**Background**

Glaziers, steel erectors and machinery movers often have to lift where no truck crane can go: in courtyards, inside halls, behind finished buildings. We build welded site machinery and want to offer them, and the hire firms that serve them, a small remote-controlled spider crane. It should be a middle-priced machine: cost matters, but not ahead of safe lifting.

**Goals**

- Lift 3,000 kg at 1.3 m radius, and 150 kg at 8 m, in any direction.
- Raise the hook to 13 m.
- Drive itself through an opening 1.2 m wide and 2.1 m high, and up a 15° ramp.
- Load the floor with no more than 60 kPa on average while driving.
- Work away from any supply outdoors, and without fumes indoors from a 400 V, 16 A five-pin socket.
- Obey an operator standing up to 50 m away.

**Constraints**

- Ready for the road, it fits a 5 m trailer bed and weighs no more than 3.6 t.
- At work, everything that touches the ground lies within a 5 m square. Where a site is narrower, it must still lift at reduced load.
- Stability follows ISO 4305, and load limiting EN 13000. A power failure must not drop the load. A lost radio link must stop all motion, and nothing may restart by itself.
- It lives outdoors, in rain and mud, and is serviced on site with hand tools.
- We expect to build 150 a year, which doesn't pay for dies or casting patterns. Our press brake takes pieces up to 1.25 m long.

# The design

## What the loads ask for

Three cases size the crane.

- **Close in, 3,000 kg at 1.3 m:** this sets the rope pull and the thrust along the boom.
- **Middle radius:** the luffing gear and slewing ring see their largest load moment with 2,400 kg at 2.5 m, which the load chart also allows.
- **Far out:** the machine's own stability decides.

The limiter holds the crane to a chart by boom length and radius, so no part has to carry 3,000 kg at full reach.

## Standing wide after driving narrow

On its tracks, 1 m wide, the crane would tip. With 3,000 kg to the side, 1.25 × 3 t × (1.3 − 0.5) m is 3.0 t m, against 3.2 t × 0.5 m = 1.6 t m. Ballast to cover that would take it to about 6 t.

Sliding beams in a 1 m body put the feet about 1.25 m out. At 8 m radius, the load and the tenth of the boom's weight that ISO 4305 adds take 2.0 t m of the 2.8 t m available. That leaves too little for a boom of about 1 t.

So there are four jointed legs that fold beside the body. Spread, their nearest tipping line lies 1.97 m from the slew axis. The machine without its boom, about 2.2 t, then gives 4.3 t m, against an estimated 2.7 t m with 150 kg at 8 m.

Each leg swings about a 60 mm pin and is locked by a 30 mm index pin. A foot load of about 26 kN, 1.85 m out from the hip, needs 26 × 1.85 / 0.278 = 173 kN from the 100 mm cylinder. That is 220 bar, held by a lock valve. For narrow sites there is a second swing hole 42° short of full spread, a steeper shin position, and a 370 mm slide in two steps. Loads are then halved and end at 8.8 m, and the boom is kept out of the quarter of any leg in its second swing hole.

## Fifteen metres of boom on a five-metre trailer

Each boom trough is two brake lengths butt-welded, so a section can't much exceed 2.5 m. Six such sections would bring the hook to 12.4 m. Seven of 2,480 mm, six of them moving out by 1,700 mm each, put the head pin 14.2 m from the pivot and the hook at 14.3 m. Sections still overlap by 550 mm when fully out.

| Way to extend | Result |
|---|---|
| A cylinder for each stage | The last section is 122 mm wide inside, and one 115 mm barrel fills it |
| Pinning sections by hand | Can't be done from the radio |
| One cylinder and rope cascade | Chosen: all stages move together |

The cascade multiplies the thrust by six. With 2,000 kg, the load and hoist rope ask 6 × (19.6 + 4.9) = 147 kN before the sections' own weight. The 100 mm cylinder gives 157 kN at 200 bar and 196 kN at the 250 bar relief. Whether that also covers the sections' weight and friction must be calculated, and the 2,000 kg limit lowered if not. Heavier loads are held but not telescoped: 3,000 kg asks 6 × (29.4 + 7.4) = 221 kN, or 281 bar, plus the sections' weight, and the cylinder is specified to hold 400 bar. The first two rope sets have six 11 mm ropes each, the other three have four of 10 mm.

Acetal pads carry the sections. About 85 kN on a mouth pad, over 222 × 70 mm, is 5.5 MPa on average; the peaks under the section's walls are still to be worked out.

## Luffing, slewing, hoisting, driving

| Axis | Needed | Given |
|---|---|---|
| Luff | 2,400 kg × 9.81 × 3.06 m = 72 kN m, plus about 15 for the boom | 125 mm cylinder: at least 131 kN m there, and 105 at the ends of travel |
| Slew | 72 kN m × sin 2° = 2.5 kN m, if set 2° off level | 115 N m × 78 × 0.42 = 3.8 kN m |
| Hoist | 3,030 kg × 9.81 / 4 falls = 7.4 kN, plus sheave friction | 8.8 kN on the top layer |
| Travel | 3.4 t × 9.81 × sin 15° = 8.6 kN, plus rolling | 2 × 1,100 N m / 0.172 m = 12.8 kN |

The slewing ring must take about 72 kN m of tilting. We specify an enclosed crossed-roller drive for 95 kN m, whose worm also holds the column. Wheels would load a floor in four small patches. Two 230 mm rubber belts spread 3.4 t over 0.63 m², or 53 kPa.

Behind the ring, deck, rails and flanges are only 162 mm deep. With 19 mm flanges under a bare deck, the plates would reach an estimated 280 MPa there, weld toes apart. Against a yield of 345 MPa that leaves 345 / 280 = 1.23, where crane steelwork usually has 1.5. So the flanges are 25 mm thick, and a strap of 90 × 13 mm is welded on the deck above each rail. They raise the section modulus from 793 to 990 cm³, or by 25%, for 18 kg. The stress falls to 280 / 1.25 = 224 MPa, and the factor is 345 / 224 = 1.54. That is only 3% over, on an estimate: frame and weld toes must be calculated before release, and flanges or straps thickened if they fall short.

## Pieces a plate shop can make

| Family | Material | Process and what it asks |
|---|---|---|
| Chassis, column, brackets | S355 | Cut plate, welded; ring seats faced and pin bores finished after welding |
| Boom troughs and lids | S355 | Cut; troughs folded in 1,240 mm lengths |
| Leg tubes | S355 | Sawn and drilled; the inner one also slotted |
| Pins | 42CrMo4 | Turned; the sheave pin that is bent most also hardened |
| Sheaves | C45, small ones phosphor bronze | Turned |
| Sliding pads | Acetal | Milled or turned, replaceable |
| Sprockets | Wear steel, 450 HB | Plasma-cut teeth, milled bore |
| Hood; oil tank | DC01; S235 | Cut, folded, welded |

Cylinders, engine, motors, valves, slewing drive, belts, track rollers, radio and load limiter are bought.

## Two power sources, one oil circuit

A 14.7 kW diesel drives an 11 cm³ pump for 32 l/min. A 4 kW mains motor drives a 3.2 cm³ pump for 8.7 l/min, so indoor work is slower. Both feed one ten-spool valve bank.

Hoses run inside the frame and rise to the column through a swivel with a slip ring. The telescope cylinder is fed through its hollow rod, so no hose follows the moving sections. A spring reel carries the signal cable to the head.

Load-holding valves sit on the cylinders, and spring-applied brakes on winch and tracks. The stop button, the receiver's stop relays and a self-holding reset relay lie in series with the valve coils. The aerial stands outside the steel hood.

## Building and servicing it

1. Weld and paint the frames; fit tracks, power units, tanks and hood.
2. Pin on the legs; bolt on slewing drive, column and winch.
3. Nest the boom from the smallest section outward, so that each rope is reeved at an open tail.
4. Pin boom and luff cylinder to the column; reeve the hook.

For a new belt, the idler slides back 55 mm. Side pads are set by screws from outside, and the ropes that draw the boom out by nuts at the collars. Two lift-off doors and a tank hatch open without lifting the hood.

## Check against the brief

| Target | Verdict |
|---|---|
| 3,000 kg at 1.3 m | Missed over the hood and the legs, which lie under the hook there; elsewhere to be tested: drives suffice, structure needs the frame's calculation and its load test |
| 150 kg at 8 m | To be tested: chart allows 200 kg |
| Hook at 13 m | Met: 14.3 m |
| Opening 1.2 × 2.1 m | Met: 1.04 × 1.85 m |
| 15° ramp | Pull suffices on firm ground: 12.8 − 8.6 leaves 4.2 kN, an eighth of the weight, for rolling; grip to be tested |
| 60 kPa | Met on average at 3.4 t: 53 kPa |
| 5 m bed | Met: 4.53 m |
| 3.6 t | To be weighed: planned at 3.0 t, but the pieces add up to about 3.3 t before oil and fuel |
| 5 m square | Met: 4.47 × 4.43 m over the soles |
| Narrow site | Provided; reduced chart to be tested |
| Diesel and mains | Met: mains motor draws 8.5 A of 16 |
| 50 m radio | To be tested: receiver rated for 100 m |
| ISO 4305, EN 13000, safe stop | Open for the boom ropes, which are still to be checked; the rest provided for, to be tested |
| Outdoor life, hand-tool service | To be tested |
| 1.25 m press brake | Met: longest fold 1,240 mm |
| No dies or patterns | Met: none of our pieces is cast, moulded or stamped |
| Middle price | Not costed |

Is it enough for you to lift 3,000 kg at 1.3 m clear of the hood and legs? Lifting it over them too would need a new layout.

I accept only the last of these weak spots:

- The boom ropes turn on sheaves of only 14 rope diameters, with a breaking factor of about 3.3. A parted set would let the boom run in with its load, so both figures must be checked against EN 13000, and ropes and sheaves enlarged if they fall short, which makes the boom taller.
- The slewing ring's rating is a demand on its supplier, who must prove it before the first lift.
- The edges of the large plates must be dressed by hand.

The model that follows has neither larger boom ropes and sheaves nor a new layout for the 1.3 m lift. The rope check, the frame's calculation and the ring's proof hold up its release, and so does your answer on that lift.

design.py (build123d, millimetres) builds the pieces and their assembly, and ends with product, the parts list, where each made piece names the folder of its shop programs. Its other words: bodies: what moves as one, the first standing still; joins: how the copies of a body hold; joints: a tree, each at 0 in the pose drawn; stops: copies that meet at the end of a range; loops: pins that close a linkage; couples: gears, screws, belts and cables; springs: their two ends; cables: drawn only; order: each copy with the way it comes from, and how far; show: about six seconds of the product at work; carries: the load of its use; yearly: how many are made in a year; spec: the ratings, loads, sizes and flows of such a product; drives: what moves each axis; tools: tool points with their payload. Part 1 of 6:

FILE: design.py
"""Radio-controlled spider crane, 3 t, with a seven-section boom."""

from collections import defaultdict
from math import atan2, cos, degrees, hypot, pi, radians, sin, sqrt, tan

from build123d import *


# Load chart, to which the limiter holds the crane: {longest boom, m: {radius, m: kg}}; between entries the next larger one counts.
# All round, 1.25 x each load and a tenth of the boom's weight at its head stand on the four feet (ISO 4305); the slewing ring takes
# 72 kN m at most and a mouth pad 85 kN. The boom is stopped at a row's last radius. With a leg short, loads are halved and end at
# 8.8 m; with a leg in its side hole, the boom is also kept out of that quarter. Loads over 2,000 kg are held but not telescoped.
# The boom stays stowed until all four legs are on the ground and their stance is confirmed at the display.
LOAD_CHART = {4.8: {1.3: 3000, 2.5: 2400, 3.35: 1750, 4.3: 1150},
              6.0: {2: 2300, 3: 1700, 4: 1100, 5.5: 650},
              7.5: {2.5: 1850, 4: 1000, 5.5: 600, 7: 380},
              10.5: {3: 1250, 5: 650, 7: 330, 8.8: 200, 10: 120},
              14.3: {3: 800, 5: 500, 7: 300, 8.8: 200, 11: 80, 12: 0}}
WORKING_BAR, RELIEF_BAR = 200, 250  # the oil's continuous pressure and the main relief valve's setting

# Plate and sheet gauges
T1, T2, T3, T5, T6, T8, T10, T13, T19, T25, T32, T38 = 1.52, 1.9, 3.04, 4.76, 6.35, 7.94, 9.53, 12.7, 19.05, 25.4, 31.75, 38.1

THIN_WALL, TUBE_WALL = 3, 3.4

# Fits and standard parts
PIN_UNDER = 0.06  # off a pin, to run in its bush
LUG_PLAY = 0.3  # on a cut hole that carries a pin
WELD_PLAY = 0.4  # on a cut hole that a boss is welded into
END_PLAY = 0.5
LEAD = 1  # lead-in chamfer
PIN_HEAD, PIN_TIP = 8, 7
BUTTON_THREAD, BUTTON_L, BUTTON_D, BUTTON_TRAVEL = 10, 22, 4, 3  # M10 spring plunger across the tip of a lock pin
BUTTON_PAST, BUTTON_SUNK = 5.5, 0.7  # it lies that far past the grip, and its body that far under the surface
PLUNGER_PIN, PLUNGER_THREAD, PLUNGER_TRAVEL, PLUNGER_HEX = 12, 33, 12, (22, 10)  # M20 x 1.5 index plunger
CLEAR = {3: 3.2, 4: 4.5, 6: 6.6, 8: 9, 10: 11, 12: 13.5, 16: 17.5, 18: 19, 20: 21, 24: 25}
PITCH = {3: 0.5, 4: 0.7, 6: 1, 8: 1.25, 10: 1.5, 12: 1.75, 16: 2, 18: 1, 20: 1.5, 22: 1, 24: 2, 33: 2, 36: 3}
HEXAGON = {8: (13, 5.3), 10: (16, 6.4), 12: (18, 7.5)}  # across flats, head
NUT, PANEL_NUT, ROD_NUT = {20: (30, 18), 24: (36, 21.5)}, (28, 6), (55, 36)  # across flats, height
THIN_NUT = {8: (13, 4), 10: (16, 5), 16: (24, 8), 20: (30, 10), 24: (36, 12)}
TAPPED_BOSS = {6: (30, T10), 8: (30, T10), 10: (34, T13), 20: (38, T13)}  # welded to plate too thin for the thread
CIRCLIP = {16: (15.2, 1), 25: (23.9, 1.2), 30: (28.6, 1.5), 35: (33, 1.5), 50: (47, 2), 60: (57, 2)}  # DIN 471: groove, thickness
BUSH = {30: (34, 30), 35: (39, 30), 50: (55, 40), 60: (65, 60)}  # ISO 3547: outside, length; sold oversize for an H7 bore
BEARING_D, BEARING_OUT, BEARING_W, BEARING_RING = 25, 52, 18, 33.6  # 22205
BEARING_SEAT, JOURNAL = BEARING_OUT + 0.02, BEARING_D + 0.012  # H7, m5
HEAD_FLAT, PIN_KEEPER = 0.5, (14, 30)  # the flat on a leg pin's head lies against a welded block
CLINCH_HOLE, PANEL_HOLE = 8.7, 22.3  # M6 clinch nut; IEC 60947 control

# Tracks
LINK, LINKS, BELT_W, TEETH = 72, 53, 230, 15
BELT_IN, BELT_BACK, BELT_OUT, BELT_GUIDE = 160, 184, 200, 22
PITCH_R = TEETH * LINK / (2 * pi)
WHEELBASE = (LINKS - TEETH) * LINK / 2
TRACK_Y, TRACK_Z, SPROCKET_X = 385, 310, -1342
IDLER_X = SPROCKET_X + WHEELBASE
FRAME_HALF, FRAME_LOW, FRAME_TOP, FRAME_FROM, FRAME_TO = 60, 248, 400, -1140, -170
ROLLER_D, ROLLER_W, ROLLER_PITCH = 130, 112, 268
ROLLER_Z = TRACK_Z - BELT_IN + ROLLER_D / 2
ROLLER_XS = [-1035 + k * ROLLER_PITCH for k in range(4)]
HUB_D, HUB_FLANGE, HUB_PCD, HUB_BOLTS = 140, 196, 170, 8  # travel drive
SPROCKET_BORE = HUB_D + 0.2
IDLER_HUB, IDLER_RIM, IDLER_WEB, AXLE_D, SEAL_D = 70, 32, 14, 30, 50
YOKE_HALF, YOKE_H, YOKE_REACH, RECOIL = 46, 56, 178, 15
SLACKEN, TAKE_UP = 55, 25  # of the idler: back to change the belt, forward for wear
SPRING_D, SPRING_WIRE, SPRING_L, SPRING_X, NIPPLE_X = 100, 20, 302, -388, -363
SPRING_COILS, SPRING_PRELOAD = 10, 43  # 318 N/mm: 13.7 kN against the 12.8 kN that the drive puts on the idler
YOKE_RAIL, YOKE_RAIL_X = (200, 20), -50
GUARD_SCREWS = [(-1110, z) for z in (250, 310, 370)]

# Chassis
DECK_Z, DECK_HALF, RAIL_HALF, RAIL_BOTTOM = 725, 275, 250, 440
BEAM_W, BEAM_H, BEAM_HALF, BEAM_RIB_Y = 160, 140, 385, 330  # welded box
BEAM_Z = DECK_Z - T10 - BEAM_H
BELLY_Z, SEAT_Z = BEAM_Z - T13, DECK_Z - T10 - T25
AXLE_TUBE, AXLE_XS = 101.6, (-900, -130)
RIB_X, FLANGE_FROM, FLANGE_W = 200, -330, 80
STRAP_XS, STRAP_W, STRAP_Y = (80, 600), 90, 225  # on the deck above each rail, from beside the slew pad to the rear cross beam
FLARE_XS, FLARE_W, HAUNCH_X, HAUNCH_R = (30, 180), 140, 200, 500  # behind the slew screws the flanges widen, and the rails rise in a long sweep
SWING_XS, SWING_Y = (-930, 550), 390
LEGS = [(SWING_XS[0], -1, -126, 0), (SWING_XS[0], 1, 126, 0),
        (SWING_XS[1], -1, -44, -180), (SWING_XS[1], 1, 44, 180)]  # x, side, heading as set, heading stowed
LUG_R, INDEX_R, INDEX_D, INDEX_LEAD = 90, 66, 30, 22  # the index pin leads the leg outward by that angle
SIDE_HOLE = 42  # a second working hole, that far short of the full spread, for narrow sites
SWING_PIN, SWING_BOSS, BIG_PIN, BIG_BOSS, BOSS_PROUD = 60, 88.9, 50, 76.2, 1.5  # bosses have bevel welds, dressed flush
DECK_HOSE_HOLE, RAIL_HOSE_HOLE, COLUMN_HOSE_HOLE = (390, 80), (-380, 570), (0, 908)
GROMMETS = {"Floor": (50, T5), "Deck": (76, T10), "Column": (60, T13)}  # hole and plate

# Legs: x out from the swing axis; arm and shin each have a frame of their own
LEG_PIN, LEG_BOSS, SMALL_PIN = 35, 50, 30
HIP, JACK_FOOT, ARM_ANGLE, SHIN_ANGLE = (255, 607), (140, 862), 25, -46.5
LIFT_RANGE, FOLD = (-40, 60), 101.5
BRACKET_HALF, BRACKET_THROAT, BRACKET_BACK, BRACKET_BOTTOM = 74, 95, -64, 530
JAW_LOW, JAW_HIGH = BELLY_Z - BOSS_PROUD - END_PLAY, DECK_Z + BOSS_PROUD + END_PLAY
INDEX_GRIP, LOCK_PIN_TIP = JAW_HIGH + T25 - (DECK_Z - T10 - T19), 20
INDEX_KNOB, LOCK_KNOB, PLUNGER_Z = 48, 38, JAW_HIGH + T25 + 14  # the plunger lies over the collar of the index pin
ARM_W, ARM_H, LEG_WALL, ARM_FROM, ARM_TO = 139.7, 127, 5.56, -55, 850
KNEE, JACK_HEAD, GAS_ON_ARM, FOLD_STOP_U = (945, -39), (931, 163), (680, -40), 820
SLEEVE, SLEEVE_H, SLEEVE_R = 127, 152.4, 35  # cold-drawn telescoping profile with broad round corners
SLEEVE_FROM, SLEEVE_TO, SHIN_OFFSET, BAND_L, BAND_WALL, KNUCKLE_RIB_Y = -35, 865, 105, 70, 5.9, 12
KNEE_LOCK, GAS_ON_SHIN = (82, 82), (750, 0)
KNEE_STEEP = 24  # a second working hole in the shin sets it that much steeper
SLIDE_LOCK_U = SLEEVE_TO - BAND_L / 2
INNER, INNER_H, INNER_R = 114.3, 139.7, 29
INNER_FROM, FOOT_U, SLIDE_STEP, SLIDE_STEPS = 480, 1310, 185, 2
SLIDE = SLIDE_STEP * SLIDE_STEPS
SLIDE_STOP_U, SLIDE_SLOT, SLIDE_SENSOR_U, SLIDE_SENSOR_L = 510, 14, 460, 45  # under the sleeve
SOLE_L, SOLE_W, EAR_HALF = 200, 165, INNER / 2 + 1
JACK = dict(bore=100, tube=114, rod=55, length=640, pin=LEG_PIN, eye=60)
JACK_R = JACK["tube"] / 2
GUARD_L, GUARD_HALF, GUARD_UP, GUARD_SCREW_US = 330, JACK_R + 5, JACK_R + 16, (-12, -32)
GUARD_LINE = [(-GUARD_HALF, GUARD_UP - 22), (-GUARD_HALF, GUARD_UP), (GUARD_HALF, GUARD_UP), (GUARD_HALF, GUARD_UP - 22)]
GAS_TUBE_L, GAS_EYE_W = 455, 31.6

# Slew drive and column
SLEW_R, SLEW_H, SLEW_RATIO = 197, 111, 78
SLEW_BASE, SLEW_TOP = (310, 18), (220, 20)  # circles of M16 screws, class 12.9, tightened to 115 kN
SLEW_RACE, SLEW_PILOT, SLEW_SPIGOT, SLEW_PAD, PILOT_PLAY = 305, 180, 4, 350, 0.1
FACING = 1.5  # the ring's two seats are faced and bored after welding
SLEW_Z = DECK_Z - T10 + T13 - FACING
WORM_X, WORM_UP, WORM_HALF = -222, 58, 170
SWIVEL_HOLE, SWIVEL_PCD, SWIVEL_FLATS, SWIVEL_TOP = 100, 146, 70, 940
FORK_SCREWS = [(-70, y) for y in (-20, 20)]
COLUMN_Z, COLUMN_HALF, COLUMN_FRONT, COLUMN_HEEL = SLEW_Z + SLEW_H, 132, -148, 215
COLUMN_FOOT, COLUMN_BACK = COLUMN_Z + T32 - FACING, 618
PIVOT, RAM_FOOT, WINCH = (555, 1335), (110, 995), (350, 1042)
RAM = dict(bore=125, tube=140, rod=70, length=880, pin=BIG_PIN, eye=84)
RAM_VALVE = (170, 310, 72, 112, -55, 10)  # along, beside and across the barrel
RAM_VALVE_SCREWS = [(x, -35) for x in (195, 285)]
PIN_CAP_D, PIN_BOSS, COLUMN_BOSS_L, LUG_BOSS_L = 76, 88.9, 16, 25
DOWEL_D, DOWEL_L, DOWEL_IN, DOWELS = 8, 16, 10, [(16, 0), (-35, 0)]  # they key the far cap to its pin and to the boss
DRUM_D, DRUM_BORE, DRUM_HALF, DRUM_FLANGE, COIL_R = 165.1, 146, 100, 280, 120
DRUM_SHAFT, DRUM_HUB_L, KEY_W, KEY_TOP = 50, 70, 14, 28.8  # DIN 6885 key
ROPE_HOLE, ROPE_CLAMP, CLAMP_SCREWS, ROPE_SQUEEZED = (0, 98), (50, 98), 24, 7
WINCH_PILOT, WINCH_PCD, WINCH_SEAT, WINCH_NOSE, WINCH_RATIO = 138, 180, 20, -120, 10
COVER_D, COVER_PILOT, COVER_PCD, COVER_FLOAT = 110, 64, 90, 2  # the cover is screwed down where the shaft puts it
MOTOR_PAD, BRAKE_VALVE_H, BRAKE_SCREWS, BRAKE_PORT = 48, 40, [(x, -102) for x in (-18, 18)], (22, 78)
PRESSER_Z, PRESSER_REACH, PRESSER_D, PRESSER_SCREWS = 1020, 129.7, 40, 140
SAE_PILOT, SAE_HOLES = 82.55, 106.4  # SAE A two-bolt flange

# Boom: x from the pivot toward the head, z square to it; a section's x starts at its mouth
LUFF, LUFF_MAX = 35, 78
SECTIONS, SECTION_L, BASE_MOUTH, STAGGER, DRAWN_OUT, STROKE = 7, 2480, 2565, 230, 120, 1700
TROUGH_L = SECTION_L / 2  # two lengths to suit the brake, butt-welded and ground flush before the lid goes on
LID_TS, LID_LAP, TOP_GAP = [T8, T6] + [T5] * (SECTIONS - 2), 1, 13  # the open corners are welded through
TOPS = [377 + sum(TOP_GAP + t for t in LID_TS[i:-1]) for i in range(SECTIONS)]
CEILINGS = [top - t for top, t in zip(TOPS, LID_TS)]
KEELS = [72 + 21 * i for i in range(SECTIONS)]
HALVES = [120 - 9 * i for i in range(SECTIONS)]
VEE, TROUGH_BEND, PAD_PLAY = 30, 11, 0.6  # shims and guide screws set the play; the pads' tracks are greased
KEEL_GAP = (KEELS[1] - KEELS[0]) * cos(radians(VEE)) - T5
CREST_XS = [-80, 58, 75, 85, 100, 120]  # of each collar; its sheave pin stands there
PEAKS = [(-120, 620), (-22, 622), (18, 618), (42, 602), (58, 586)]  # of each crest that carries an anchor bridge
SHOULDER_ZS = [556, 566, 555, 537, 520]  # where its front edge ends
LOBES = {1: (136, -28), 2: (136, -26), 3: (128, -22), 4: (118, -38), 5: (118, -4)}  # front and bottom of the round lobe under each dark collar
LOBE_BACK = -8
GUIDE_X, GUIDE_ZS = 76, [245, 226, 226, 242, 254, 295]  # of the lower guide screws
SIDE_PAD_D, SIDE_PAD_T, SIDE_PAD_SEAT, GUIDE_SCREW_L = 36, HALVES[0] - HALVES[1] - PAD_PLAY, 3, 40  # the screw's tip stands in the pad
CAP_LIP, WIDE_WASHER = 4, (37, 13, 3)  # a sheave pin lies flush between two caps; ISO 7093 M12
COLLAR_TS, BRIDGE_TS = [T8, T13, T13, T10, T8, T8], [T32, T38, T32, T25, T19]
SHEAVE_R, SHEAVE_LIP, SHEAVE_W = 66, 8, 30  # hoist sheaves: grooves 1.5 ropes deep
BOOM_SHEAVE_LIP = 4.5  # the next lid closes these grooves, 2 from the rim
OUT_SIZES = {"Triple": dict(rope=11, radius=77, pin=60, width=50, lanes=(10, 25, 40), spacer=66.675, stud=24, thread=92, stop=46, ends=((6, -3.5), (0, 7), (-6, -3.5))),
             "Twin": dict(rope=10, radius=70, pin=BIG_PIN, width=40, lanes=(15.5, 30.5), spacer=57.15, stud=20, thread=76, stop=34, ends=((6, 0), (-6, 0)))}
OUTS = {1: "Triple", 2: "Triple", 3: "Twin", 4: "Twin", 5: "Twin"}  # extension ropes of each side, by the collar that carries their sheave
ANCHOR_BACK, ROPE_TAKE_UP, SWAGE_L = 92, 12, 50
ANCHOR_YS, ANCHOR_UPS, BRIDGE_ENDS = [85, 38, 80, 34, 62], [90, 110, 106, 95, 95], [102, 100, 116, 85, 105]
INSET_COLLARS, SHEAVE_INSET = (2, 4), 41  # their sheaves lie inside their anchors, so that all ropes run straight from collar to collar
COLLAR_BACK, SHELF_FROM, SHELF_TO, YOKE_X = -55, 22, 102, 44
PAD_FROM, PAD_L, PAD_SCREW_X, PAD_SCREWS, PAD_THREAD = 24, 70, 78, 100, 20
SLIPPER_L, SLIPPER_W, SLIPPER_X, SLIPPER_IN, SLIPPER_PEGS = 120, 30, 63, 19, 80
PUCK_D, PUCK_SPIGOT, PUCK_X, PUCK_UP = 44, 20, 70, 35
PEG_D, PEG_L, PEG_OVER = 12, 4.4, 0.09  # pressed into reamed holes; the next section out keeps the pads in
ROPE_STOP_X, ROPE_STOP_IN, ROPE_STOP_TONGUE, ROPE_STOP_SCREW = 203, 13, 25, -62  # its face from the tail, its side from the wall
SHOE_FROM, SHOE_TO, SHOE_H, SHOE_SCREWS = -220, -5, 11.5, [(-150 + 22 * k, 0) for k in range(4)]
TAIL_BEAM_Z, ROPE_OVER_LID, RETURN_TAKE_UP = 337, TOP_GAP / 2, 8
LARGE_FORK, SMALL_FORK = dict(fork="Large", pin=SMALL_PIN, gap=SHEAVE_W + 2 * END_PLAY, lug=T10), dict(fork="Small", pin=16, gap=19, lug=T6)
RETURN_SIZES = {"Main": dict(LARGE_FORK, rope=10, radius=70, stud=16, x=118, y=55),
                "Large": dict(LARGE_FORK, rope=7, radius=50, stud=16, x=95, y=0),
                "Small": dict(SMALL_FORK, rope=6, radius=42, stud=10, x=95, y=0),
                "Tip": dict(SMALL_FORK, rope=4, radius=28, stud=8, x=95, y=0)}
RETURNS = {1: "Main", 2: "Large", 3: "Small", 4: "Tip", 5: "Tip"}  # by the section that carries the sheave
STOP_BLOCK, STOP_SPARE, CLOSING_BLOCK = (50, 30), 15, 50  # the piston ends the stroke that far before a block meets its pad
SIDE_BLOCK_W, SIDE_BLOCK_IN = 20, 16  # a pair of narrow closing blocks passes beside inset sheaves
HOIST_ROPE, FALLS = 8, 4
ROPE_Y, EYE_D = -15.5, 25
EYE_ZS = [16 + 5 * i for i in range(SECTIONS - 1)]
RAM_HEAD, GUIDE_ROLLER, GUIDE_ROLLER_D, ROLLER_SHAFT, TIE_BAR = (1350, -88), (1412, -18), 60, 19.05, (-10, 151)
GUIDE_ROLLER_HALF, GUIDE_FLANGE = 85, (84, 10)
TELE_Z, TELE_TUBE, TELE_BORE, TELE_ROD, TELE_BOLTS, TELE_FLANGE, TELE_SEAT = 275, 115, 100, 63, 110, 20, 10
TELE_END, TELE_PISTON, TELE_NOSE_D, TELE_NOSE_L, NOSE_BUSH = STROKE + 80, 55, 120, 42, 16
BASE_TAIL, BEAM_FRONT, ROD_END = BASE_MOUTH - SECTION_L, TELE_SEAT + T25, 72
TAIL_LINE = [(-72, 120), (-72, 368), (25, TOPS[0] - 12), (BASE_TAIL - 1, TOPS[0] - 12)]
TAIL_SCREWS, TAIL_HOLE_Z = (170, 120), 245
HEAD_PIN, DEAD_PIN, HEAD_TIP = (70, -18), (-39, -58), 212
KEEPER_D, KEEPER_R, KEEPER_ANGLES = 12.7, SHEAVE_R + SHEAVE_LIP + 8.5, (50, 100)  # bars over the head sheaves
HANGER_ROOM, SOCKET_W, SWITCH_SCREW = T5 + 2 * LUG_PLAY, 23.5, (0, -168)
DEAD_PIN_D, DEAD_GRIP, DEAD_Y = 16, HANGER_ROOM + T8 + T25 + T5, END_PLAY + SOCKET_W / 2 - HALVES[-1]
SWITCH_DROP, WEIGHT_DROP, WEIGHT_H, WEIGHT_AT, CHAIN_AT, WEIGHT_LIFT = 285, 405, 65, (2, -37), (20, -50), 20  # from the dead end's pin
STOWING_EYE_X, STOWING_EYE_DROP, STOWING_EYE_D = 432, 80, 36  # the hook is tied back to it for travel
REEL_AT, REEL_SCREWS = (880, 310), 250

# Hook block: from its sheave pin
HOOK_DROP, BLOCK_HALF, HOOK_PIN_Z = 830, 31, -106
BLOCK_T = T32  # 30 kg in all, twice what draws the rope up the longest boom
HOIST_RANGE = (-190, 14000)  # from the lifted over-hoist weight to the ground under the raised boom
ROPE_PER_DEGREE = radians(COIL_R + HOIST_ROPE / 2) / FALLS
BLOCK_BOLTS = [(-85, 0), (85, 0), (-50, -76), (50, -76)]

# Housing and tanks
HOOD_FRONT, HOOD_BACK, HOOD_TOP, HOOD_HALF, FLOOR_Z, HOOD_NOSE = -2110, -1115, 1180, 428, 540, 148
HOOD_LINE = [(HOOD_FRONT, FLOOR_Z), (HOOD_FRONT, HOOD_TOP - HOOD_NOSE), (HOOD_FRONT + HOOD_NOSE, HOOD_TOP),
             (HOOD_BACK, HOOD_TOP), (HOOD_BACK, FLOOR_Z)]
SHEET_BEND = 4
FLOOR_HALF = HOOD_HALF - T6
HOOD_SCREWS = [(-2050 + 290 * k, 555) for k in range(4)]
DOOR, DOOR_AT, PULL, PULL_AT = (390, 500), (-1500, 820), (46, 46), (-1625, 640)
HINGE_D, HINGE_L, HINGE_PIN, HINGE_LIFT, HINGE_RING, HINGE_PITCH = 12, 60, 7, 22, 1, 340
PULL_DEEP, SPINDLE_D, SPINDLE_SQUARE, CAM_REACH, CAM_T, DOOR_OPEN = 18, 12, 8, 62, 3, 80
TANK_FRONT, TANK_BACK, TANK_HALF, TANK_LOW, TANK_HIGH = -1027, -440, 266, 855, 1008
TANK_RIM, APRON_FROM, APRON_Z = 7, -832, 522  # the sides stand out by a land for the seam, and run on down past the rails to the tracks
TANK_LINE = [(TANK_FRONT, DECK_Z + T5), (TANK_FRONT, 966), (-975, TANK_HIGH), (-885, TANK_HIGH), (-762, TANK_LOW),
             (TANK_BACK, TANK_LOW), (TANK_BACK, DECK_Z + T5)]
TANK_STUDS, TANK_STUD_L = [(x, y) for x in (-800, -480) for y in (-200, 200)], 30  # under the tank, through the deck
TANK_PORTS = [(-760, -92), (-680, 0), (-500, -46), (-590, 92), (-760, 92)]  # suction, return, suction, case drain, plug
PORT_L, FITTING_L = 25, 45  # ISO 9974 ports, M33 x 2
HATCH_AT, HATCH_D, HATCH_BORE, HATCH_PCD, GASKET_T = (-910, 870), 190, 130, 162, 2  # on the far side
NECK_D, NECK_L, NECK_THREAD, OIL_FILLER = 50.8, 20, 33, (-930, 120)
FUEL_AT, FUEL_BOX, FUEL_H, FUEL_SCREWS = (-1790, -300), (114.3, 203.2), 616, (156, 150)
FUEL_PORT_X, FUEL_PORT_ZS = 25, (30, 560)  # outlet and return
ENGINE_X, ENGINE_FEET, MOUNT_H, CRANK_UP, FLYWHEEL_X = -1490, (280, 340), 35, 150, -235
RADIATOR_X, RADIATOR_FEET = -1175, 460
BATTERY_AT, BATTERY, BATTERY_BOLTS = (-1480, -318), (242, 175, 190), 270  # EN 50342 L2
VALVE_X, VALVE_Z, VALVE_PITCH, VALVE_HALF, VALVE_BOLTS = -1985, 860, 46, 270, 70
VALVE_YS = [(k - 4.5) * VALVE_PITCH for k in range(10)]
BOX_AT, BOX, BOX_FEET, BOX_SCREWS = (-1480, 322), (240, 170, 60), 290, (226, 156)
BOARD, BOARD_HOLES, BOARD_UP = (200, 130, 1.6), (92, 84), 12
LOOMS = {"supply": 8, "key": 8, "valves": 12, "sensors": 8, "radio": 6, "lamp": 6, "display": 6}  # a gland each
GLAND_YS, GLAND_Z = {loom: (k - 3) * 22 for k, loom in enumerate(LOOMS)}, 42
RECEIVER_AT, RECEIVER_FEET, TILT_AT, TILT_FEET = (-1850, 355), 140, (-1730, 215), 60
LIMITER_AT, LIMITER_FEET, LIMITER_W = (-1222, 335), 170, 130
FLOOR_HOLES = {"suction": (-1775, -138), "mains": (-1870, 184), "sensors": (-1800, 138), "charger": (-1550, -180)}
LOOM_Z, EXHAUST_AT, EXHAUST_TOP = 518, (100, 138), 610
COWL_LINE, COWL_HALF = [(-90, 0), (-90, 22), (90, 22), (90, 0)], 70
LAMP_AT, LAMP_MAST, LAMP_TIER, LAMP_PCD = (-1842, 300), 185, 41, 56
CONTROL_YS = {"source": -170, "reset": -100, "display": 20, "stop": 160, "key": 250, "aerial": 350}
AERIAL_H, AERIAL_STUD = 80, 12
MOTOR_FEET, MOTOR_H, MOTOR_C, BELL_L = (125, 140), 90, 56, 75  # IEC 90L
MOTOR_D, MOTOR_L, COWL_L, MOTOR_FOOT = 176, 225, 85, 10
TERMINALS, TERMINALS_X, TERMINALS_DOWN, TERMINAL_GLAND = (124, 116), -10, 134, 104  # the terminal box hangs underneath; its lid and gland from the axis
STARTER_X, STARTER_Z, STARTER, STARTER_SCREWS, STARTER_HUNG = 760, 600, (155, 280, 360), (220, 120), 90
STAY_Y, EARTH_AT, GLAND_L = 60, (690, 655), 18
STARTER_LEADS = {"coil": (6, 120, 550), "earth": (5, 85, 575), "charger": (8, -120, 550)}  # diameter, y, z
MOTOR_LEAD, MOTOR_LEAD_AT = 12, (60, -90)  # it leaves the starter box underneath, that far from its back and its middle


# Helpers


def polar(radius, angle):
    return radius * cos(radians(angle)), radius * sin(radians(angle))


def ring_of(pcd, count, at=(0, 0)):
    return [(at[0] + x, at[1] + y) for x, y in (polar(pcd / 2, (k + 0.5) * 360 / count) for k in range(count))]


def grid_of(pitches, at=(0, 0), counts=(2, 2)):
    return [(at[0] + (i - (counts[0] - 1) / 2) * pitches[0], at[1] + (j - (counts[1] - 1) / 2) * pitches[1])
            for i in range(counts[0]) for j in range(counts[1])]


def pair_x(pitch, at=(0, 0)):
    return grid_of((pitch, 0), at, (2, 1))


def pair_y(pitch, at=(0, 0)):
    return grid_of((0, pitch), at, (1, 2))


def outline(corners):
    """A face through corners (x, y) or (x, y, radius)."""
    with BuildSketch() as shape:
        with BuildLine():
            Polyline(*[c[:2] for c in corners], close=True)
        make_face()
        for x, y, radius in (c for c in corners if len(c) == 3):
            fillet(shape.vertices().sort_by_distance((x, y, 0))[0], radius)
    face = shape.face()
    return face if face.normal_at().Z > 0 else -face


def oblong(x0, x1, y0, y1, radius=0):
    return [(x, y, radius) if radius else (x, y) for x, y in ((x0, y0), (x1, y0), (x1, y1), (x0, y1))]


def centred(size, at=(0, 0), radius=0):
    return oblong(at[0] - size[0] / 2, at[0] + size[0] / 2, at[1] - size[1] / 2, at[1] + size[1] / 2, radius)


def strip(line, thickness, radius):
    """The section of folded sheet that lies to the left of line."""
    points = [Vector(p) for p in line]
    lefts = [Vector(0, 0, 1).cross(b - a).normalized() for a, b in zip(points, points[1:])]
    near, far = [], []
    for p, a, b in zip(points, lefts[:1] + lefts, lefts + lefts[-1:]):
        q, turn = p + (a + b) * (thickness / (1 + a.dot(b))), round(a.cross(b).Z, 6)
        near.append((p.X, p.Y, radius + thickness * (turn > 0)) if turn else (p.X, p.Y))
        far.append((q.X, q.Y, radius + thickness * (turn < 0)) if turn else (q.X, q.Y))
    return outline(near + far[::-1])


def plate(corners, thickness, holes=(), windows=()):
    """A flat piece on z = 0. holes: (diameter, centres); windows: outlines."""
    with BuildPart() as piece:
        with BuildSketch():
            add(outline(corners)) if isinstance(corners, list) else Circle(corners / 2)
            for diameter, centres in holes:
                with Locations(*centres):
                    Circle(diameter / 2, mode=Mode.SUBTRACT)
            if windows:
                add([outline(w) for w in windows], mode=Mode.SUBTRACT)
        extrude(amount=thickness)
    return piece.part


def turned(corners):
    """A round piece about Z from its half section (radius, z)."""
    with BuildPart() as piece:
        with BuildSketch(Plane.XZ):
            add(outline(corners))
        revolve(axis=Axis.Z)
    return piece.part


def sleeve(outside, bore, length, lead=0.0):
    with BuildPart() as piece:
        with BuildSketch():
            Circle(outside / 2)
            Circle(bore / 2, mode=Mode.SUBTRACT)
        extrude(amount=length)
        if lead:
            chamfer(piece.edges().filter_by(GeomType.CIRCLE), lead)
    return piece.part


def box_tube(width, height, wall, start, end, holes=(), radius=None):
    """Hollow section along X. holes: (diameter, places along it), across Y."""
    radius = radius or 2 * wall
    with BuildPart() as piece:
        with BuildSketch(Plane.YZ.offset(start)):
            RectangleRounded(width, height, radius)
            RectangleRounded(width - 2 * wall, height - 2 * wall, radius - wall, mode=Mode.SUBTRACT)
        extrude(amount=end - start)
        for diameter, places in holes:
            with Locations(*[(x, 0, 0) for x in places]):
                Cylinder(diameter / 2, width, rotation=(90, 0, 0), mode=Mode.SUBTRACT)
    return piece.part


def rod(diameter, start, end):
    way = Vector(end) - Vector(start)
    return Solid.make_cylinder(diameter / 2, way.length, Plane(start, z_dir=way))


def posts(diameter, centres, z0, z1):
    return [rod(diameter, (x, y, z0), (x, y, z1)) for x, y in centres]


def block(x0, x1, y0, y1, z0, z1, radius=0):
    return Solid.extrude(Pos(0, 0, z0) * outline(oblong(x0, x1, y0, y1, radius)), (0, 0, z1 - z0))


def unit(solids, hollows=()):
    """The outside of a bought part."""
    with BuildPart() as piece:
        for solid in solids:
            add(solid)
        for hollow in hollows:
            add(hollow, mode=Mode.SUBTRACT)
    return piece.part


def pitched(at, angle):
    """A frame at (x, z) whose x axis rises by angle."""
    return Pos(at[0], 0, at[1]) * Rot(0, -angle, 0)


def seen_from_side(frame, at):
    point = (frame * Pos(at[0], 0, at[1])).position
    return point.X, point.Z


def strut(start, end):
    """The frame at start that aims at end, and the distance."""
    dx, dz = end[0] - start[0], end[1] - start[1]
    return pitched(start, degrees(atan2(dz, dx))), hypot(dx, dz)


AXIS = [(0, 0)]
ARM = pitched(HIP, ARM_ANGLE)
SHIN_ON_ARM = pitched(KNEE, SHIN_ANGLE - ARM_ANGLE)
SHIN_FOLDED = pitched(KNEE, SHIN_ANGLE - ARM_ANGLE - FOLD)
SHIN = ARM * SHIN_ON_ARM
KNEE_LOCKS = [seen_from_side(pitched((0, 0), angle), KNEE_LOCK) for angle in (0, KNEE_STEEP)]
SLEEVE_SOLE = SHIN_OFFSET - SLEEVE_H / 2
FOOT_X, FOOT_H = seen_from_side(SHIN, (FOOT_U, SHIN_OFFSET))
PLUNGER_AT = (polar(INDEX_R, INDEX_LEAD)[0], PLUNGER_Z)
JACK_SHUT, JACK_OPEN = (strut(JACK_FOOT, seen_from_side(pitched(HIP, ARM_ANGLE + a), JACK_HEAD))[1] for a in LIFT_RANGE[::-1])
GAS_SHUT, GAS_OPEN = (strut(GAS_ON_ARM, seen_from_side(shin, GAS_ON_SHIN))[1] for shin in (SHIN_FOLDED, SHIN_ON_ARM))
BOOM_DOWN, BOOM, BOOM_UP = (Pos(PIVOT[0], 0, PIVOT[1]) * Rot(0, 0, 180) * Rot(0, -a, 0) for a in (0, LUFF, LUFF_MAX))
RAM_SHUT, RAM_OPEN = (strut(RAM_FOOT, seen_from_side(boom, RAM_HEAD))[1] for boom in (BOOM_DOWN, BOOM_UP))
FLOOR_NUTS = {10: grid_of(ENGINE_FEET, (ENGINE_X, 0)),
              8: grid_of(FUEL_SCREWS, FUEL_AT) + pair_y(RADIATOR_FEET, (RADIATOR_X, 0)),
              6: pair_x(BOX_FEET, BOX_AT) + pair_x(RECEIVER_FEET, RECEIVER_AT) + pair_x(TILT_FEET, TILT_AT) + pair_x(LIMITER_FEET, LIMITER_AT)}
HINGE_X = DOOR_AT[0] + DOOR[0] / 2 + sqrt(T2 * (HINGE_D - T2))  # the barrel lies on the hood, against the edge of the door
DASH = pitched((HOOD_FRONT + HOOD_NOSE / 2, HOOD_TOP - HOOD_NOSE / 2), 45)


# Pins, bosses and standard parts


def headed_pin(d, grip):
    """Head under z = 0, DIN 471 groove past the grip."""
    r, head, (groove, clip) = (d - PIN_UNDER) / 2, d / 2 + 4, CIRCLIP[d]
    z, end = grip + END_PLAY, grip + PIN_TIP + 1
    return turned([(0, -PIN_HEAD), (head - LEAD, -PIN_HEAD), (head, LEAD - PIN_HEAD), (head, 0), (r, 0), (r, z), (groove / 2, z),
                   (groove / 2, z + clip + 0.1), (r, z + clip + 0.1), (r, end - 2 * LEAD), (r - LEAD, end), (0, end)])


def keyed_pin(d, grip):
    """With a flat on its head."""
    with BuildPart() as pin:
        add(headed_pin(d, grip))
        add(block(d / 2 + HEAD_FLAT, d, -d, d, -PIN_HEAD, 0), mode=Mode.SUBTRACT)
    return pin.part


def make_pin_keeper():
    return plate(centred(PIN_KEEPER, radius=2), T8)


def pull_pin(d, grip, knob_d):
    """A pin with a waisted grip, pulled by hand."""
    r, knob, waist, length = d / 2 - 0.1, knob_d / 2, d / 2 - 3, grip + LOCK_PIN_TIP
    return turned([(0, -32), (knob - LEAD, -32), (knob, -31), (knob, -26), (waist, -26), (waist, -6), (knob, -6), (knob, 0),
                   (r, 0), (r, length - 3), (r - 2, length), (0, length)])


def lock_pin(d, grip):
    """Tapped across its tip for the spring plunger."""
    with BuildPart() as pin:
        add(pull_pin(d, grip, LOCK_KNOB))
        with Locations((0, 0, grip + BUTTON_PAST)):
            Cylinder(BUTTON_THREAD / 2, d, rotation=(0, 90, 0), mode=Mode.SUBTRACT)
    return pin.part


def tapped_pin(size, length, screw, diameter):
    """Tapped at both ends."""
    r, tip, hole, depth = diameter / 2, size / 2 - LEAD, screw / 2, 2 * screw
    run = 2 * (r - tip)
    return turned([(0, depth), (hole, depth), (hole, 0), (tip, 0), (r, run), (r, length - run), (tip, length), (hole, length), (hole, length - depth), (0, length - depth)])


def welded_boss(outside, bore, length, stock):
    """stock is left in the bore until it has been welded in."""
    half = [(bore / 2 - stock, LEAD + stock), (bore / 2 + LEAD, 0), (outside / 2 - LEAD, 0), (outside / 2, LEAD)]
    return turned(half + [(r, length - z) for r, z in half[::-1]])


def sheave(rope, radius, lip, pin, width, lanes, flank=22):
    seat, groove, rim = BUSH[pin][0], 0.53 * rope, radius + lip
    apex, bore = radius - rope / 2 + groove - groove / sin(radians(flank)), seat / 2
    mouth = (rim - apex) * tan(radians(flank))
    grooves = [corner for z in lanes for corner in ((rim, z - mouth), (apex, z, groove), (rim, z + mouth))]
    return turned([(bore, LEAD), (bore + LEAD, 0), (rim - LEAD, 0), (rim, LEAD), *grooves, (rim, width - LEAD), (rim - LEAD, width), (bore + LEAD, width), (bore, width - LEAD)])


def make_bolt(d, length):
    with BuildPart() as bolt:
        with BuildSketch():
            RegularPolygon(HEXAGON[d][0] / 2, 6, major_radius=False)
        extrude(amount=HEXAGON[d][1])
        add(posts(d, AXIS, -length, 0))
    return bolt.part


def make_cap_screw(d, length):
    with BuildPart() as screw:
        add(posts({4: 7, 6: 10, 8: 13, 10: 16, 12: 18, 16: 24}[d], AXIS, 0, d) + posts(d, AXIS, -length, 0))
        with BuildSketch(Plane.XY.offset(d)):
            RegularPolygon({4: 3, 6: 5, 8: 6, 10: 8, 12: 10, 16: 14}[d] / 2, 6, major_radius=False)
        extrude(amount=-0.55 * d, mode=Mode.SUBTRACT)
    return screw.part


def make_button_screw(d, length):
    with BuildPart() as screw:
        add(turned([(0, -length), (d / 2, -length), (d / 2, 0), (0.875 * d, 0), (0.875 * d, 0.55 * d, 0.45 * d), (0, 0.55 * d)]))
        with BuildSketch(Plane.XY.offset(0.55 * d)):
            RegularPolygon(d / 3, 6, major_radius=False)
        extrude(amount=-0.35 * d, mode=Mode.SUBTRACT)
    return screw.part


def make_nut(d, flats, height):
    with BuildPart() as nut:
        with BuildSketch():
            RegularPolygon(flats / 2, 6, major_radius=False)
            Circle(d / 2, mode=Mode.SUBTRACT)
        extrude(amount=height)
    return nut.part


def make_lock_nut():
    return unit([make_nut(10, 16, 8.4), turned([(5, 8), (7.5, 8), (7.5, 11.4, 1.1), (5, 11.4)])])


def make_tapped_boss(d):
    return plate(*TAPPED_BOSS[d], [(d, AXIS)])


def make_earth_lug():
    return unit([*posts(12, AXIS, 0, 1), block(0, 14, -3, 3, 0, 1), rod(7, (12, 0, 3.6), (22, 0, 3.6))], posts(6.4, AXIS, 0, 1))


def make_grommet(hole, panel):
    bore, r, lip = hole / 2 - 3, hole / 2, hole / 2 + 4
    return turned([(bore, -3), (lip, -3), (lip, 0), (r, 0), (r, panel), (lip, panel), (lip, panel + 3), (bore, panel + 3)])


def make_shoulder_screw():
    with BuildPart() as screw:
        add(turned([(0, -44), (4, -44), (4, -32), (5, -32), (5, 0), (8, 0), (8, 7), (0, 7)]))
        with BuildSketch(Plane.XY.offset(7)):
            RegularPolygon(2.5, 6, major_radius=False)
        extrude(amount=-4, mode=Mode.SUBTRACT)
    return screw.part


def make_clinch_nut():
    return turned([(3, -0.9), (CLINCH_HOLE / 2, -0.9), (CLINCH_HOLE / 2, 0), (5.5, 0), (5.5, 4), (3, 4)])


def make_circlip(d):
    groove, thickness = CIRCLIP[d]
    return unit([sleeve(d * 1.1 + 3, groove, thickness)], [block(0, d, -1.5, 1.5, 0, thickness)])


def make_spring_plunger_body():
    """Its nose end lies on z = 0."""
    lip = 0.15 * BUTTON_THREAD
    with BuildPart() as body:
        with Locations((0, 0, -BUTTON_L / 2)):
            Cylinder(BUTTON_THREAD / 2, BUTTON_L)
        chamfer(body.edges().filter_by(GeomType.CIRCLE), 0.1 * BUTTON_THREAD)
        with Locations((0, 0, -lip / 2)):
            Cylinder(BUTTON_D / 2 + 0.05, lip, mode=Mode.SUBTRACT)
        with Locations((0, 0, -lip - 0.35 * BUTTON_L)):
            Cylinder(BUTTON_D / 2 + 0.08 * BUTTON_THREAD, 0.7 * BUTTON_L, mode=Mode.SUBTRACT)  # room for the spring
        with BuildSketch(Plane.XY.offset(-BUTTON_L)):
            RegularPolygon(1.5, 6, major_radius=False)
        extrude(amount=3, mode=Mode.SUBTRACT)
    return body.part


def make_spring_plunger_pin():
    lip = 0.15 * BUTTON_THREAD
    with BuildPart() as pin:
        with Locations((0, 0, (BUTTON_TRAVEL - lip) / 2)):
            Cylinder(BUTTON_D / 2, BUTTON_TRAVEL + lip)
        fillet(pin.edges().filter_by(GeomType.CIRCLE).sort_by(Axis.Z)[-1], 0.42 * BUTTON_D)
        with Locations((0, 0, -lip - 0.1 * BUTTON_THREAD - 0.01)):
            Cylinder(BUTTON_D / 2 + 0.07 * BUTTON_THREAD, 0.2 * BUTTON_THREAD + 0.02)  # the collar, stops under the lip
    return pin.part


def make_plunger_body():
    """Its hexagon seats on z = 0."""
    return unit([make_nut(PLUNGER_PIN, *PLUNGER_HEX), *posts(20, AXIS, -PLUNGER_THREAD, 0)], posts(PLUNGER_PIN + 0.06, AXIS, -PLUNGER_THREAD, PLUNGER_HEX[1]))


def make_plunger_knob():
    r, tip, low = PLUNGER_PIN / 2, -PLUNGER_THREAD - PLUNGER_TRAVEL, PLUNGER_HEX[1]
    return turned([(0, tip), (r - LEAD, tip), (r, tip + LEAD), (r, low), (10, low), (10, low + 12), (16.5, low + 18), (16.5, low + 32, 8), (0, low + 32)])


def make_weld_stud():
    """Welded on z = 0; the thread points to -z."""
    return turned([(0, -TANK_STUD_L), (5, -TANK_STUD_L), (5, -1.5), (5.5, -1.5), (5.5, 0), (0, 0)])


def make_bush(d, length=None):
    return sleeve(BUSH[d][0], d, length or BUSH[d][1])


def make_bearing_inner():
    return sleeve(BEARING_RING, BEARING_D, BEARING_W)


def make_bearing_outer():
    return sleeve(BEARING_OUT, BEARING_RING + 0.1, BEARING_W)


# Tracks


def link_place(run):
    """On the belt's inner face, run along the pitch line from the sprocket's nose; z points outward."""
    quarter = pi * PITCH_R / 2
    half, run = divmod((run + quarter) % (LINKS * LINK), LINKS * LINK / 2)
    wrapped = min(run, 2 * quarter)
    return Rot(0, 180 * half, 0) * Pos(run - wrapped - WHEELBASE / 2, 0, 0) * Rot(0, 180 + degrees(wrapped / PITCH_R), 0) * Pos(0, 0, BELT_IN)


def make_track_belt():
    back, tread = BELT_BACK - BELT_IN, BELT_OUT - BELT_IN
    lug = Solid.extrude(Plane.XZ * outline([(-21, back - 3), (21, back - 3), (12, tread), (-12, tread)]), (0, 96, 0))
    guide = Solid.extrude(Plane.XZ * outline([(-15, 2), (15, 2), (7, -BELT_GUIDE), (-7, -BELT_GUIDE)]), (0, 16, 0))
    window = block(-18, 18, -13, 13, -4, back + 2)
    cores = [link_place((k + 0.5) * LINK) for k in range(LINKS)]
    with BuildPart() as belt:
        with BuildSketch(Plane.XZ):
            SlotCenterToCenter(WHEELBASE, 2 * BELT_BACK)
            SlotCenterToCenter(WHEELBASE, 2 * BELT_IN, mode=Mode.SUBTRACT)
        extrude(amount=BELT_W / 2, both=True)
        add([core * Pos(0, y, 0) * lug for core in cores for y in (-114, 18)] + [core * Pos(0, y, 0) * guide for core in cores for y in (-35, 19)])
        add([link_place(k * LINK) * window for k in range(LINKS)], mode=Mode.SUBTRACT)
    return belt.part


def roller_tabs():
    return [p for x in ROLLER_XS for p in ((x - 62, FRAME_LOW), (x - 26, ROLLER_Z - 28, 20), (x + 26, ROLLER_Z - 28, 20), (x + 62, FRAME_LOW))][1:]


def frame_nose():
    return [(IDLER_X + TAKE_UP + 30, z, 50) for z in (FRAME_LOW, FRAME_TOP)]


def recoil_slot():
    return oblong(IDLER_X - SLACKEN - 12, IDLER_X + TAKE_UP + 12, TRACK_Z - 12, TRACK_Z + 12, 11)


def make_outer_track_plate():
    return plate([(FRAME_FROM, ROLLER_Z), *roller_tabs(), *frame_nose(), (FRAME_FROM, FRAME_TOP)], T8,
                 [(CLEAR[12], [(x, ROLLER_Z) for x in ROLLER_XS]), (8, GUARD_SCREWS)], [recoil_slot()])


def make_inner_track_plate():
    tail = [(FRAME_FROM - 20, FRAME_TOP), (SPROCKET_X - 115, TRACK_Z + 130, 95), (SPROCKET_X - 115, TRACK_Z - 130, 95), (FRAME_FROM - 20, ROLLER_Z)]
    hub = (SPROCKET_X, TRACK_Z)
    return plate([*roller_tabs(), *frame_nose(), *tail], T8,
                 [(CLEAR[12], [(x, ROLLER_Z) for x in ROLLER_XS] + ring_of(HUB_PCD, HUB_BOLTS, hub)), (HUB_D + LUG_PLAY, [hub]), (36, [(NIPPLE_X, TRACK_Z)])], [recoil_slot()])


def make_track_roof():
    return plate(oblong(FRAME_FROM, FRAME_TO, -FRAME_HALF - 3, FRAME_HALF + 3), T8)


def make_belt_skid():
    height = TRACK_Z + BELT_IN - FRAME_TOP - T8 - END_PLAY
    return plate([(-130, 0), (130, 0), (90, height, 40), (-90, height, 40)], T13)


def make_spring_bulkhead():
    return plate(centred((2 * FRAME_HALF, 110)), T13, [(30.5, AXIS)])


def make_drive_guard():
    return plate([(-1305, ROLLER_Z - 5, 25), (-1085, ROLLER_Z + 10, 8), (-1085, FRAME_TOP, 8), (-1305, FRAME_TOP + 15, 25)], T6, [(CLEAR[8], GUARD_SCREWS)])


def make_sprocket():
    with BuildPart() as sprocket:
        with BuildSketch():
            Circle(BELT_IN - 0.2)
            with PolarLocations(0, TEETH, 180):
                add(outline([(BELT_IN - 5, -15), (BELT_BACK - 2, -7, 5), (BELT_BACK - 2, 7, 5), (BELT_IN - 5, 15)]))
            Circle(SPROCKET_BORE / 2, mode=Mode.SUBTRACT)
            with Locations(*ring_of(HUB_PCD, HUB_BOLTS)):
                Circle(CLEAR[12] / 2, mode=Mode.SUBTRACT)
        extrude(amount=T19)
    return sprocket.part


def make_idler():
    """Hub, web with four holes, and rim."""
    rim, hub = BELT_IN - 0.1, IDLER_HUB / 2
    half = [(AXLE_D / 2 + 0.05, hub), (50, hub), (53, IDLER_WEB / 2), (rim - 22, IDLER_WEB / 2), (rim - 19, IDLER_RIM / 2), (rim - 3, IDLER_RIM / 2), (rim, IDLER_RIM / 2 - 3)]
    with BuildPart() as idler:
        add(turned(half + [(r, -z) for r, z in half[::-1]]))
        with PolarLocations(96, 4):
            Cylinder(24, IDLER_WEB, mode=Mode.SUBTRACT)
    return idler.part


def make_track_roller():
    r, end, waist = ROLLER_D / 2 - 0.1, ROLLER_W / 2, ROLLER_D / 2 - BELT_GUIDE - 2
    half = [(AXLE_D / 2 + 0.05, -end), (r - 2, -end), (r, 2 - end), (r, -42), (r - 6, -37), (waist, -37)]
    return turned(half + [(x, -z) for x, z in half[::-1]])


def wheel_axle(half_length, wheel_width):
    """With the collars that carry the face seals and take the wheel's thrust."""
    collar = wheel_width / 2 + 0.2
    half = [(0, half_length - 22), (6, half_length - 22), (6, half_length), (SEAL_D / 2, half_length), (SEAL_D / 2, collar), (AXLE_D / 2, collar)]
    return turned(half + [(r, -z) for r, z in half[::-1]])


def make_roller_axle():
    return wheel_axle(FRAME_HALF, ROLLER_W)


def make_idler_axle():
    return wheel_axle(YOKE_HALF, IDLER_HUB)


def make_yoke_arm():
    return plate([(-YOKE_REACH, -YOKE_H / 2), (30, -YOKE_H / 2, 25), (30, YOKE_H / 2, 25), (-YOKE_REACH, YOKE_H / 2)], T13, [(CLEAR[12], AXIS)])


def make_yoke_rail():
    return plate(centred(YOKE_RAIL, radius=4), T13)


def make_yoke_back():
    return plate(centred((2 * YOKE_HALF + T13, YOKE_H)), T13, [(12, AXIS)])

def make_tensioner():
    """Ram, grease cylinder, spring seat, stop sleeve and guide rod; the stud points to -z."""
    seat, nipple = (IDLER_X - YOKE_REACH - T13 - x for x in (SPRING_X, NIPPLE_X))
    ram, stop_end, end = SLACKEN + 5, seat + SPRING_L - RECOIL, seat + SPRING_L + T13 + 25
    return unit([turned([(0, -12), (6, -12), (6, 0), (17.5, 0), (17.5, ram), (25, ram), (25, seat - 10), (SPRING_D / 2, seat - 10), (SPRING_D / 2, seat), (21, seat), (21, stop_end),
                         (15, stop_end), (15, end), (0, end)]), rod(9, (0, 0, nipple), (0, 40, nipple))])


def make_recoil_spring():
    return sleeve(SPRING_D, SPRING_D - 2 * SPRING_WIRE, SPRING_L)


def make_travel_motor():
    """Its flange lies on z = 0, and the motor reaches inboard to -z."""
    return unit([turned([(0, -135), (55, -135), (HUB_D / 2, -120), (HUB_D / 2, 0), (HUB_FLANGE / 2, 0), (HUB_FLANGE / 2, 20), (50, 20), (50, 80), (0, 80)])],
                posts(12, ring_of(HUB_PCD, HUB_BOLTS), 0, 20))


def make_travel_hub():
    seat = FRAME_HALF - T19 / 2
    return unit([turned([(50.05, 20.2), (HUB_D / 2, 20.2), (HUB_D / 2, seat - 18), (HUB_FLANGE / 2, seat - 18), (HUB_FLANGE / 2, seat), (HUB_D / 2, seat),
                         (HUB_D / 2, 116, 8), (0, 116), (0, 80.2), (50.05, 80.2)])], posts(12, ring_of(HUB_PCD, HUB_BOLTS), seat - 18, seat))


# Chassis


def spread_hole(k):
    x, side, spread, _ = LEGS[k]
    dx, dy = polar(INDEX_R, spread + INDEX_LEAD * swing_sense(k))
    return x + dx, side * SWING_Y + dy


def swing_sense(k):
    """1 if leg k swings out anticlockwise."""
    return 1 if LEGS[k][2] > LEGS[k][3] else -1


def make_deck():
    with BuildPart() as deck:
        with BuildSketch():
            add(outline(oblong(SWING_XS[0] - 104, SWING_XS[1] + 104, -DECK_HALF, DECK_HALF, 5)))
            for k, (x, side, spread, stowed) in enumerate(LEGS):
                low, high = sorted((spread, stowed))
                reach, past = hypot(BRACKET_THROAT, 40), degrees(atan2(40, BRACKET_THROAT))
                horns = [polar(reach, low - past), polar(LUG_R - 1, low), polar(LUG_R - 1, high), polar(reach, high + past)]  # they stop the bracket's web
                root = side * (DECK_HALF - SWING_Y - 10)
                with Locations((x, side * SWING_Y)):
                    Circle(LUG_R)
                    add(outline([(horns[0][0], root), *horns, (horns[-1][0], root)]))
                    Circle((SWING_BOSS + WELD_PLAY) / 2, mode=Mode.SUBTRACT)
                    with Locations(*[polar(INDEX_R, heading + INDEX_LEAD * swing_sense(k)) for heading in (spread, spread - SIDE_HOLE * swing_sense(k), stowed)]):
                        Circle(INDEX_D / 2, mode=Mode.SUBTRACT)
            for side in (-1, 1):  # the tank's aprons pass here
                add(outline(oblong(SWING_XS[0] + BRACKET_THROAT, TANK_BACK + TANK_RIM + 3, side * (TANK_HALF - 1), side * DECK_HALF)), mode=Mode.SUBTRACT)
            for diameter, centres in ((SLEW_PAD + WELD_PLAY, AXIS), (12, TANK_STUDS),
                                      (NECK_D + 16, TANK_PORTS), (GROMMETS["Deck"][0], pair_y(2 * DECK_HOSE_HOLE[1], (DECK_HOSE_HOLE[0], 0)))):
                with Locations(*centres):
                    Circle(diameter / 2, mode=Mode.SUBTRACT)
        extrude(amount=T10)
    return deck.part


def make_rail():
    front, back, top, foot = SWING_XS[0] + BEAM_W / 2, SWING_XS[1] - BEAM_W / 2, DECK_Z - T10, TRACK_Z + AXLE_TUBE / 2
    notch, belly = LUG_R - BEAM_W / 2, BELLY_Z - 6
    legs = [p for x in AXLE_XS for p in ((x - 110, RAIL_BOTTOM, 100), (x - 38, foot), (x + 38, foot), (x + 110, RAIL_BOTTOM, 100))]
    return plate([(-1990, FLOOR_Z - T5), (-1990, 490), (-1650, RAIL_BOTTOM), *legs, (HAUNCH_X, belly, HAUNCH_R), (back - notch, belly), (back - notch, BEAM_Z),
                  (back, BEAM_Z), (back, top), (front, top), (front, BEAM_Z), (front + notch, BEAM_Z), (front + notch, BELLY_Z),
                  (-1040, BELLY_Z), (HOOD_BACK + 15, FLOOR_Z - T5)], T10, [(GROMMETS["Deck"][0], [RAIL_HOSE_HOLE])])


def make_rail_flange():
    """Its straight edge, on y = 0, lies against the rail."""
    end = SWING_XS[1] - LUG_R
    return plate([(FLANGE_FROM, 0), (end, 0), (end, FLARE_W), (FLARE_XS[1], FLARE_W), (FLARE_XS[0], FLANGE_W, 200), (FLANGE_FROM, FLANGE_W)], T25)


def make_deck_strap():
    return plate(oblong(*STRAP_XS, -STRAP_W / 2, STRAP_W / 2, 20), T13)


def make_beam_web():
    return plate(oblong(-BEAM_HALF, BEAM_HALF, 0, BEAM_H), T10)


def make_beam_rib():
    return plate(oblong(T10 - BEAM_W / 2, BEAM_W / 2 - T10, 0, BEAM_H), T8)


def make_beam_plate():
    return plate(centred((2 * LUG_R, 2 * (SWING_Y + LUG_R)), radius=LUG_R - 1), T13, [(SWING_BOSS + WELD_PLAY, pair_y(2 * SWING_Y)), (8, grid_of(MOTOR_FEET))])


def doubler(thickness, holes):
    """Lies between the webs of a cross beam, round the swing boss; +y is outboard."""
    r, web, end, rib = LUG_R - 1, BEAM_W / 2 - T10, BEAM_HALF - SWING_Y + 1, BEAM_RIB_Y + T8 - SWING_Y
    side = [(web, rib), (web, end), (r, end), (r, r, r - 1)]
    return plate(side + [(-c[0], *c[1:]) for c in side[::-1]], thickness, [(SWING_BOSS + WELD_PLAY, AXIS), *holes])


def make_lug_doubler(k):
    swing = abs(LEGS[k][2] - LEGS[k][3])
    return doubler(T19, [(INDEX_D, [polar(INDEX_R, INDEX_LEAD + swung) for swung in (0, swing - SIDE_HOLE, swing)])])


def make_boss_doubler():
    """Tapped for the index switch of a front and of a rear leg."""
    return doubler(T13, [(12, [(spread_hole(k)[0] - LEGS[k][0], spread_hole(k)[1] - SWING_Y) for k in (1, 3)])])


def make_index_switch():
    """Senses the tip of an index pin that is home in the spread hole."""
    top = JAW_HIGH + T25 - INDEX_GRIP - LOCK_PIN_TIP - 3 - BEAM_Z - T13
    return unit([make_nut(12, 24, 10), *posts(12, AXIS, -12, 10), *posts(22, AXIS, 10, top)])


def make_swing_boss(stock=0):
    return welded_boss(SWING_BOSS, BUSH[SWING_PIN][0], DECK_Z - BELLY_Z + 2 * BOSS_PROUD, stock)


def make_axle_tube():
    half = TRACK_Y - FRAME_HALF - T8
    return box_tube(AXLE_TUBE, AXLE_TUBE, T6, -half, half)


def make_drive_gusset():
    root, tip = AXLE_XS[0] - AXLE_TUBE / 2, SPROCKET_X + HUB_D / 2 + 4
    return plate([(root, 0), (root, 110), (tip, 55, 15), (tip, 0)], T10)


def make_chassis_rib():
    return plate(oblong(-RAIL_HALF, RAIL_HALF, BELLY_Z + T25, DECK_Z - T10), T13)


def make_slew_seat():
    return plate(centred((2 * RIB_X, 2 * RAIL_HALF), radius=20), T25, [(SWIVEL_HOLE, AXIS), (CLEAR[16], ring_of(*SLEW_BASE)), (10, ring_of(SWIVEL_PCD, 4))])


def make_slew_pad(stock=0):
    return plate(SLEW_PAD, T13 - FACING + stock, [(SLEW_PILOT + PILOT_PLAY, AXIS), (CLEAR[16], ring_of(*SLEW_BASE))])


def make_floor():
    return plate(oblong(HOOD_FRONT + T5 + 1, HOOD_BACK - 1, -FLOOR_HALF, FLOOR_HALF), T5,
                 [(GROMMETS["Floor"][0], FLOOR_HOLES.values()), (CLEAR[8], pair_x(BATTERY_BOLTS, BATTERY_AT)), *[(CLEAR[d], centres) for d, centres in FLOOR_NUTS.items()]],
                 [centred((110, 2 * RAIL_HALF - 40), (VALVE_X, 0), 15)])


def make_side_skirt():
    return plate([(HOOD_FRONT + 1, 470), (-1570, 428, 20), (-1485, 520, 20), (HOOD_BACK - 1, 520), (HOOD_BACK - 1, 570), (HOOD_FRONT + 1, 570)], T6, [(6, HOOD_SCREWS)])


def make_front_skirt():
    return plate(oblong(-FLOOR_HALF, FLOOR_HALF, 470, 570), T5)


def make_valve_post():
    return plate([(-80, FLOOR_Z), (80, FLOOR_Z), (55, VALVE_Z + 30, 15), (-55, VALVE_Z + 30, 15)], T6, [(CLEAR[10], pair_x(VALVE_BOLTS, (0, VALVE_Z)))])


def make_starter_stay():
    return plate(oblong(SWING_XS[1] + BEAM_W / 2, STARTER_X - T5, BELLY_Z + 55, DECK_Z - 30), T6, [(6, [EARTH_AT])])


def make_starter_hanger():
    return plate(centred((270, 160), radius=10), T5, [(CLEAR[8], grid_of(STARTER_SCREWS))])


# Legs


def make_bracket_cheek(holes=()):
    return plate([(BRACKET_BACK, BRACKET_BOTTOM, 10), (325, BRACKET_BOTTOM, 55), (305, 650, 60), (215, 760, 100), (JACK_FOOT[0] + 25, 955, 42),
                  (BRACKET_BACK, JAW_HIGH + 32, 10), (BRACKET_BACK, JAW_HIGH), (BRACKET_THROAT + 1, JAW_HIGH), (BRACKET_THROAT + 1, JAW_LOW), (BRACKET_BACK, JAW_LOW)],
                 T13, [(LEG_PIN, [HIP, JACK_FOOT]), *holes])


def make_plunger_cheek():
    return make_bracket_cheek([(20, [PLUNGER_AT])])


def make_bracket_jaw():
    return plate(oblong(BRACKET_BACK - 8, 150, -BRACKET_HALF, BRACKET_HALF, 4), T25, [(SWING_PIN, AXIS), (INDEX_D, [polar(INDEX_R, INDEX_LEAD)])])


def make_bracket_web():
    return plate(oblong(-BRACKET_HALF, BRACKET_HALF, JAW_LOW, JAW_HIGH), T13)


def make_swing_pin():
    return headed_pin(SWING_PIN, JAW_HIGH - JAW_LOW + 2 * T25)


def make_index_pin():
    return pull_pin(INDEX_D, INDEX_GRIP, INDEX_KNOB)


def make_hip_pin():
    return keyed_pin(LEG_PIN, 2 * (BRACKET_HALF + T13))


def make_arm_tube():
    return box_tube(ARM_W, ARM_H, T6, ARM_FROM, ARM_TO, [(LEG_BOSS, [0])])


def make_hip_boss(stock=0):
    return welded_boss(LEG_BOSS - 0.2, BUSH[LEG_PIN][0], 2 * (BRACKET_HALF - END_PLAY), stock)
